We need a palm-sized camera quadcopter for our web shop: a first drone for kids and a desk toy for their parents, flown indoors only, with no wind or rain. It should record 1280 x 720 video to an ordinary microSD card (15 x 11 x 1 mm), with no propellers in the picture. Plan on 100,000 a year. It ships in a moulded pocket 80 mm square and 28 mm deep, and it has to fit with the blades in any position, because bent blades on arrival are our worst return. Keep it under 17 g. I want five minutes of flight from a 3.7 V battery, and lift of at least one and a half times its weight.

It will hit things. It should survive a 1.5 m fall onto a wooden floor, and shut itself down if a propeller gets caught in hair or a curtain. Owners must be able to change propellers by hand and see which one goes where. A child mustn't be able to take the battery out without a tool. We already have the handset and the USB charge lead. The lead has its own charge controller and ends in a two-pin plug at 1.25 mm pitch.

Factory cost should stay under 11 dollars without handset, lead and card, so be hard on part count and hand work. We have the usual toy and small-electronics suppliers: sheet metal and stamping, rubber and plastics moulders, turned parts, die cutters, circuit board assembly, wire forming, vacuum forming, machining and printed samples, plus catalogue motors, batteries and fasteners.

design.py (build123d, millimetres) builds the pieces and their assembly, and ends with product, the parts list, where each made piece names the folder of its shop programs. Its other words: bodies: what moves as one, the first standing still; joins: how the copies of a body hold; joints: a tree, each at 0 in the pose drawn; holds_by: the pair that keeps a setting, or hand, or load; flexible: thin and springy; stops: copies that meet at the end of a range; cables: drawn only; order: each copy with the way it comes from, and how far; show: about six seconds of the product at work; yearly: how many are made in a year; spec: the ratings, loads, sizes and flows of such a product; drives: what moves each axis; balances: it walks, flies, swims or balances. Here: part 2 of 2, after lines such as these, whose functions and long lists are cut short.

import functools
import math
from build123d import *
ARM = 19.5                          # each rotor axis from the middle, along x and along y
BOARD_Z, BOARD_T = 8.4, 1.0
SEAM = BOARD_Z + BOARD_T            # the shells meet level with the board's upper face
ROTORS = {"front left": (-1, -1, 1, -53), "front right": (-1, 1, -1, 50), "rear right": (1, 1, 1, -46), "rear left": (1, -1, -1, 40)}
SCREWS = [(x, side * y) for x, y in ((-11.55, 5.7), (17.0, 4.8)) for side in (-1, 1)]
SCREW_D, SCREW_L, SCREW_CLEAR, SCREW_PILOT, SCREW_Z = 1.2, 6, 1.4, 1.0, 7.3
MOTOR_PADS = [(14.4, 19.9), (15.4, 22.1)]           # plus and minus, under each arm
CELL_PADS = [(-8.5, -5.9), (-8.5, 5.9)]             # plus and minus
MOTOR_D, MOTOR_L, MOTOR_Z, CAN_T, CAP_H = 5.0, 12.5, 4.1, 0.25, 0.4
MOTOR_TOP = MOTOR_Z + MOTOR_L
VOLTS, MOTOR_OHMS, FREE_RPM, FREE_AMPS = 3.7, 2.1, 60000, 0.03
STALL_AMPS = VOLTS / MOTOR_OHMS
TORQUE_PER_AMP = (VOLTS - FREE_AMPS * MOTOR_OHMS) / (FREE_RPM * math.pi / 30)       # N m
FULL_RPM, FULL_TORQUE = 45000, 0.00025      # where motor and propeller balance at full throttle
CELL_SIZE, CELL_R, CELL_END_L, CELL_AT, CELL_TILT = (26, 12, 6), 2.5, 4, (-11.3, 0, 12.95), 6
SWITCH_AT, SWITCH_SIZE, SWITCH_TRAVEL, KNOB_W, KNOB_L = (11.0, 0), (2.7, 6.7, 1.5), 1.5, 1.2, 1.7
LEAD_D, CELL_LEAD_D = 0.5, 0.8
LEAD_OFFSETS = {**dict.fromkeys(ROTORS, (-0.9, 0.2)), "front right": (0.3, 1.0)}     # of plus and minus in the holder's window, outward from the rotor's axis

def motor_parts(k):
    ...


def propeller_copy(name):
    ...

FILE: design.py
def motor_leads(name):
    """Plus and minus leave the cap, pass the holder's inner window and rise to their pads under the arm; minus loops inward first."""
    sx, sy, hand, _ = ROTORS[name]
    at = lambda x, y, z: [sx * x, sy * y, z]
    colours = ("white plastic", "black plastic") if hand > 0 else ("red plastic", "blue plastic")
    (plus, minus), (plus_off, minus_off), z = MOTOR_PADS, LEAD_OFFSETS[name], BOARD_Z - LEAD_D / 2
    tails = [[["frame", at(*plus, z), at(plus[0] - ARM + 3.9, plus[1] - ARM - plus_off, 0.2)]],
             [["frame", at(minus[0] - 1.1, ARM + minus_off + 0.3, z - 0.6), at(-1, 0.3, 0.25)], ["frame", at(minus[0] - 1.9, minus[1] - 0.8, z - 0.2), at(0, 1, 0.2)], ["frame", at(*minus, z), at(1, 0, 0)]]]
    return [{"d": LEAD_D, "finish": colour, "through": [
        ["frame", at(ARM - 0.6, ARM + off, MOTOR_Z - LEAD_D / 2), at(-1, 0, -0.15)], ["frame", at(ARM - 2.4, ARM + off, MOTOR_Z - 0.55), at(-1, 0, 0)],
        ["frame", at(ARM - 3.7, ARM + off, MOTOR_Z + 1.1), at(0, 0, 1)], ["frame", at(ARM - 3.9, ARM + off, BOARD_Z - 1.8), at(-0.1, 0, 1)], *tail]}
        for colour, off, tail in zip(colours, LEAD_OFFSETS[name], tails)]


def cell_lead(colour, pad):
    """It leaves the cell's taped end forward, loops down between the screw bosses and runs back to its pad."""
    (x, y), side, (front, _, z) = pad, math.copysign(1, pad[1]), CELL_AT
    return {"d": CELL_LEAD_D, "finish": colour, "through": [
        ["frame", [front + 0.25, side * 3.0, z + 2.4], [-1, 0, 0]], ["frame", [front - 1.6, side * 3.3, z + 0.5], [0, 0, -1]],
        ["frame", [front + 0.9, side * 3.4, SEAM + 1.8], [1, side * 0.3, -0.1]], ["frame", [x, y, SEAM + CELL_LEAD_D / 2], [0, side, -0.3]]]}


MOTOR = f"coreless DC motor 5 x 12.5 mm, {VOLTS} V 0.46 A at {FULL_RPM} rpm, {FREE_RPM} rpm free, {MOTOR_OHMS} ohm, with leads"
CAMERA = "camera module 1280 x 720, 2.8 V, with 17-way flex, reset and power-down strapped on it"
CELL = "LiPo pouch cell 3.7 V 150 mAh 25C, 50C in bursts, 6 x 12 x 26 mm, with two leads and a protection board (voltage, over-current, short circuit, thermistor)"
SWITCH = "slide switch SPDT 12 V 0.1 A, surface-mount, with detent"
NUMBERED = list(enumerate(ROTORS, 1))
SOLDERED = ["Flex socket-1", "Video processor-1", "Card socket-1", "Charge socket-1", "Switch-1"]
BLACK, WHITE = "#2b2c30 plastic", "#dcdcdc plastic"

product = {
    "name": "Nano camera quadcopter",
    "yearly": 100000,
    "pieces": {
        "Frame board": {"folder": "frame_board", "material": "FR4", "finish": "#45422e plastic"},
        "Upper shell": {"folder": "upper_shell", "material": "ABS", "finish": BLACK},
        "Lower shell": {"folder": "lower_shell", "material": "ABS", "finish": BLACK},
        "Motor holder": {"folder": "motor_holder", "material": "PA6", "finish": BLACK},
        "Front left propeller": {"folder": "propeller_anticlockwise", "material": "PA6", "finish": WHITE},
        "Rear right propeller": {"folder": "propeller_anticlockwise", "material": "PA6", "finish": WHITE},
        "Front right propeller": {"folder": "propeller_clockwise", "material": "PA6", "finish": BLACK},
        "Rear left propeller": {"folder": "propeller_clockwise", "material": "PA6", "finish": BLACK},
        "Foam pad": {"folder": "foam_pad", "material": "foam", "finish": "black foam"},
        "Cell liner": {"folder": "cell_liner", "material": "foam", "finish": "black foam"},
        "Motor can": {"bought": MOTOR, "material": "steel", "finish": "chrome", "grams": 0.47},
        "Motor magnet": {"bought": MOTOR, "material": "NdFeB", "finish": "zinc steel", "grams": 0.37},
        "Motor bearing": {"bought": MOTOR, "material": "sintered bronze", "finish": "brass", "grams": 0.01},
        "Motor cap": {"bought": MOTOR, "material": "PA6", "finish": WHITE, "grams": 0.03},
        "Motor brush": {"bought": MOTOR, "material": "phosphor bronze", "finish": "brass", "grams": 0.001},
        "Motor shaft": {"bought": MOTOR, "material": "stainless steel 420", "finish": "steel", "grams": 0.065},
        "Motor winding": {"bought": MOTOR, "material": "copper", "finish": "copper", "grams": 0.23},
        "Camera": {"bought": CAMERA, "material": "PC", "finish": "#1c1c1f plastic", "grams": 0.3},
        "Camera lens": {"bought": CAMERA, "material": "glass", "finish": "#2f4f86 plastic", "grams": 0.002},
        "Camera flex": {"bought": CAMERA, "material": "polyimide", "finish": "#a8701c plastic", "grams": 0.04, "flexible": True},
        "Flex socket": {"bought": "FPC connector, 17 ways at 0.3 mm, flip lock", "material": "LCP", "finish": "#d9cfb4 plastic", "grams": 0.04},
        "Video processor": {"bought": "MJPEG video processor with card host, LQFP-48", "material": "epoxy", "finish": "black plastic", "grams": 0.18},
        "Card socket": {"bought": "microSD socket Molex 104031-0811, push-pull, surface-mount", "material": "LCP", "finish": "#1c1c1f plastic", "grams": 0.3},
        "Memory card": {"bought": "microSD card 15 x 11 x 1 mm", "material": "epoxy", "finish": "black plastic", "grams": 0.25},
        "Charge socket": {"bought": "header 2 pins at 1.25 mm, upright, keyed, 1 A", "material": "PA6", "finish": WHITE, "grams": 0.08},
        "Switch": {"bought": SWITCH, "material": "steel", "finish": "steel", "grams": 0.08},
        "Switch knob": {"bought": SWITCH, "material": "PA6", "finish": "black plastic", "grams": 0.01},
        "Cell": {"bought": CELL, "material": "aluminium laminate", "finish": "aluminium", "grams": 3.4},
        "Cell end": {"bought": CELL, "material": "polyimide", "finish": "#d2a312 plastic", "grams": 0.3},
        "Screw": {"bought": "thread-forming screw 1.2 x 6, cross recess, head 2.1 mm", "material": "steel", "finish": "zinc steel", "grams": 0.05,
                  "threads": [{"male": True, "d": SCREW_D, "pitch": -0.4, "from": [0, 0, 0], "to": [0, 0, -SCREW_L]}]},
    },
    "bodies": {"frame": ["Frame board-1"], **{f"{name} rotor": [*motor_parts(k)[1], propeller_copy(name)] for k, name in NUMBERED}, "switch knob": ["Switch knob-1"]},
    "joins": [
        *[[f"Motor holder-{k}", "Frame board-1", "snap"] for k, _ in NUMBERED],
        *[[f"Motor can-{k}", f"Motor holder-{k}", "snap"] for k, _ in NUMBERED],
        *[[propeller_copy(name), f"Motor shaft-{k}", "press"] for k, name in NUMBERED],
        *[[part, "Frame board-1", "solder"] for part in SOLDERED],
        ["Memory card-1", "Card socket-1", "snap"],
        # by the foam's own adhesive
        ["Foam pad-1", "Video processor-1", "glue"], ["Foam pad-3", "Frame board-1", "glue"], ["Foam pad-2", "Camera-1", "glue"],
        *[["Cell-1", pad, "glue"] for pad in ("Foam pad-1", "Foam pad-3", "Cell liner-1")],
    ],
    "joints": [
        *[{"name": name, "type": "hinge", "on": "frame", "moves": f"{name} rotor", "at": [sx * ARM, sy * ARM, MOTOR_TOP], "axis": [0, 0, 1]} for name, (sx, sy, _, _) in ROTORS.items()],
        {"name": "power switch", "type": "slide", "on": "frame", "moves": "switch knob", "at": [*SWITCH_AT, BOARD_Z - 1], "axis": [0, 1, 0], "range": [0, SWITCH_TRAVEL], "holds_by": ["Switch-1", "Switch knob-1"]},
    ],
    "stops": [{"joint": "power switch", "at": at, "between": ["Switch knob-1", "Switch-1"]} for at in (0, SWITCH_TRAVEL)],
    # At full throttle a propeller takes 0.25 mN m and lifts about 75 mN, and its motor draws 0.46 A: the four lift 1.9 times the weight at 3.7 V and 1.6 times at 3.4 V,
    # where U1 ends the flight. Hover takes 32500 rpm and 0.255 A a motor. The peak is the stall torque, at 1.76 A.
    "drives": [{"joint": name, "by": [f"Motor can-{k}", f"Motor winding-{k}"], "rated": FULL_TORQUE, "peak": round(TORQUE_PER_AMP * (STALL_AMPS - FREE_AMPS), 5),
                "speed": FULL_RPM * 6, "brake": False} for k, name in NUMBERED],
    "balances": True,
    # Rails: CELL, 3.7 V from the cell by its red and black leads, 3.75 A lasting and 7.5 A in bursts, and 4.2 V 0.3 A from the charge socket;
    # VBAT, 3.7 V through Q5, which the switch turns on: 1.27 A in hover, 2.1 A at full throttle, 5.7 A with all four motors stalled;
    # +2V8 (U6, 0.05 A) for controller U1, inertial sensor U2 and radio U3; +2V8_VIDEO (U7, 0.15 A) and +1V8 (step-down converter U8, 0.15 A) for video processor, flash, card and camera.
    # U6 and U7 draw on CELL and are enabled by VBAT, which the cell's divider empties once the switch is off.
    # Motors, 1.76 A each at stall from VBAT, on two leads to the pads under their arms: front left Q1, front right Q2, rear right Q3, rear left Q4, pulsed by U1.
    # U1 starts them with pulses of 40 %, 2.8 A for the four, and stops all four within 0.2 s when the cell's divider shows the dip of a blocked rotor.
    # The inertial sensor is on U1's I2C, the radio on its SPI, the cell's divider on its ADC; U1 sinks the four lamps; the camera feeds the video processor by its flex.
    "cables": [*[lead for name in ROTORS for lead in motor_leads(name)], cell_lead("red plastic", CELL_PADS[0]), cell_lead("black plastic", CELL_PADS[1])],
    # Sockets, switch and video processor are reflowed with the board's other parts, and the leads are soldered on once motors and cell are in
    "order": [
        {"put": ["Frame board-1"]},
        {"put": ["Flex socket-1", "Video processor-1"], "from": [0, 0, 1], "travel": 5},
        {"put": ["Card socket-1", "Charge socket-1"], "from": [0, 0, -1], "travel": 8},
        {"put": ["Switch-1", "Switch knob-1"], "from": [0, 0, -1], "travel": 8},
        {"put": [f"Motor holder-{k}" for k, _ in NUMBERED], "from": [0, 0, 1], "travel": 12},
        *[{"put": sum(motor_parts(k), []), "from": [0, 0, 1], "travel": 16} for k, _ in NUMBERED],
        {"put": ["Lower shell-1"], "from": [0, 0, -1], "travel": 12},
        {"put": ["Camera-1", "Camera lens-1", "Camera flex-1"], "from": [0, 0, 1], "travel": 12},      # into its cradle; the flex's loop gives, and its end is then latched in the socket
        {"put": ["Foam pad-1", "Foam pad-2", "Foam pad-3"], "from": [0, 0, 1], "travel": 8},
        {"group": "cell", "steps": [{"put": ["Cell-1", "Cell end-1"]}, {"put": ["Cell liner-1"], "from": [0, 0, -1], "travel": 5}]},
        {"put": ["@cell"], "from": [0, 0, 1], "travel": 10},
        {"put": ["Upper shell-1"], "from": [0, 0, 1], "travel": 15},
        {"put": [f"Screw-{k}" for k in range(1, len(SCREWS) + 1)], "from": [0, 0, -1], "travel": 12},
        {"put": [propeller_copy(name) for name in ROTORS], "from": [0, 0, 1], "travel": 8},
        {"put": ["Memory card-1"], "from": [0, -1, 0], "travel": 20},
    ],
    "show": [
        {"move": {"power switch": SWITCH_TRAVEL}, "seconds": 0.4},
        {"light": True, "seconds": 0.6},
        {"move": {name: hand * 720 for name, (_, _, hand, _) in ROTORS.items()}, "seconds": 1.7},
        {"move": {name: hand * 4320 for name, (_, _, hand, _) in ROTORS.items()}, "seconds": 3.5, "steady": True},
    ],
    "spec": {"grams": 16, "size": [None, None, 25], "volts": 3.7, "watts": 7.3, "run_hours": 0.083},
}
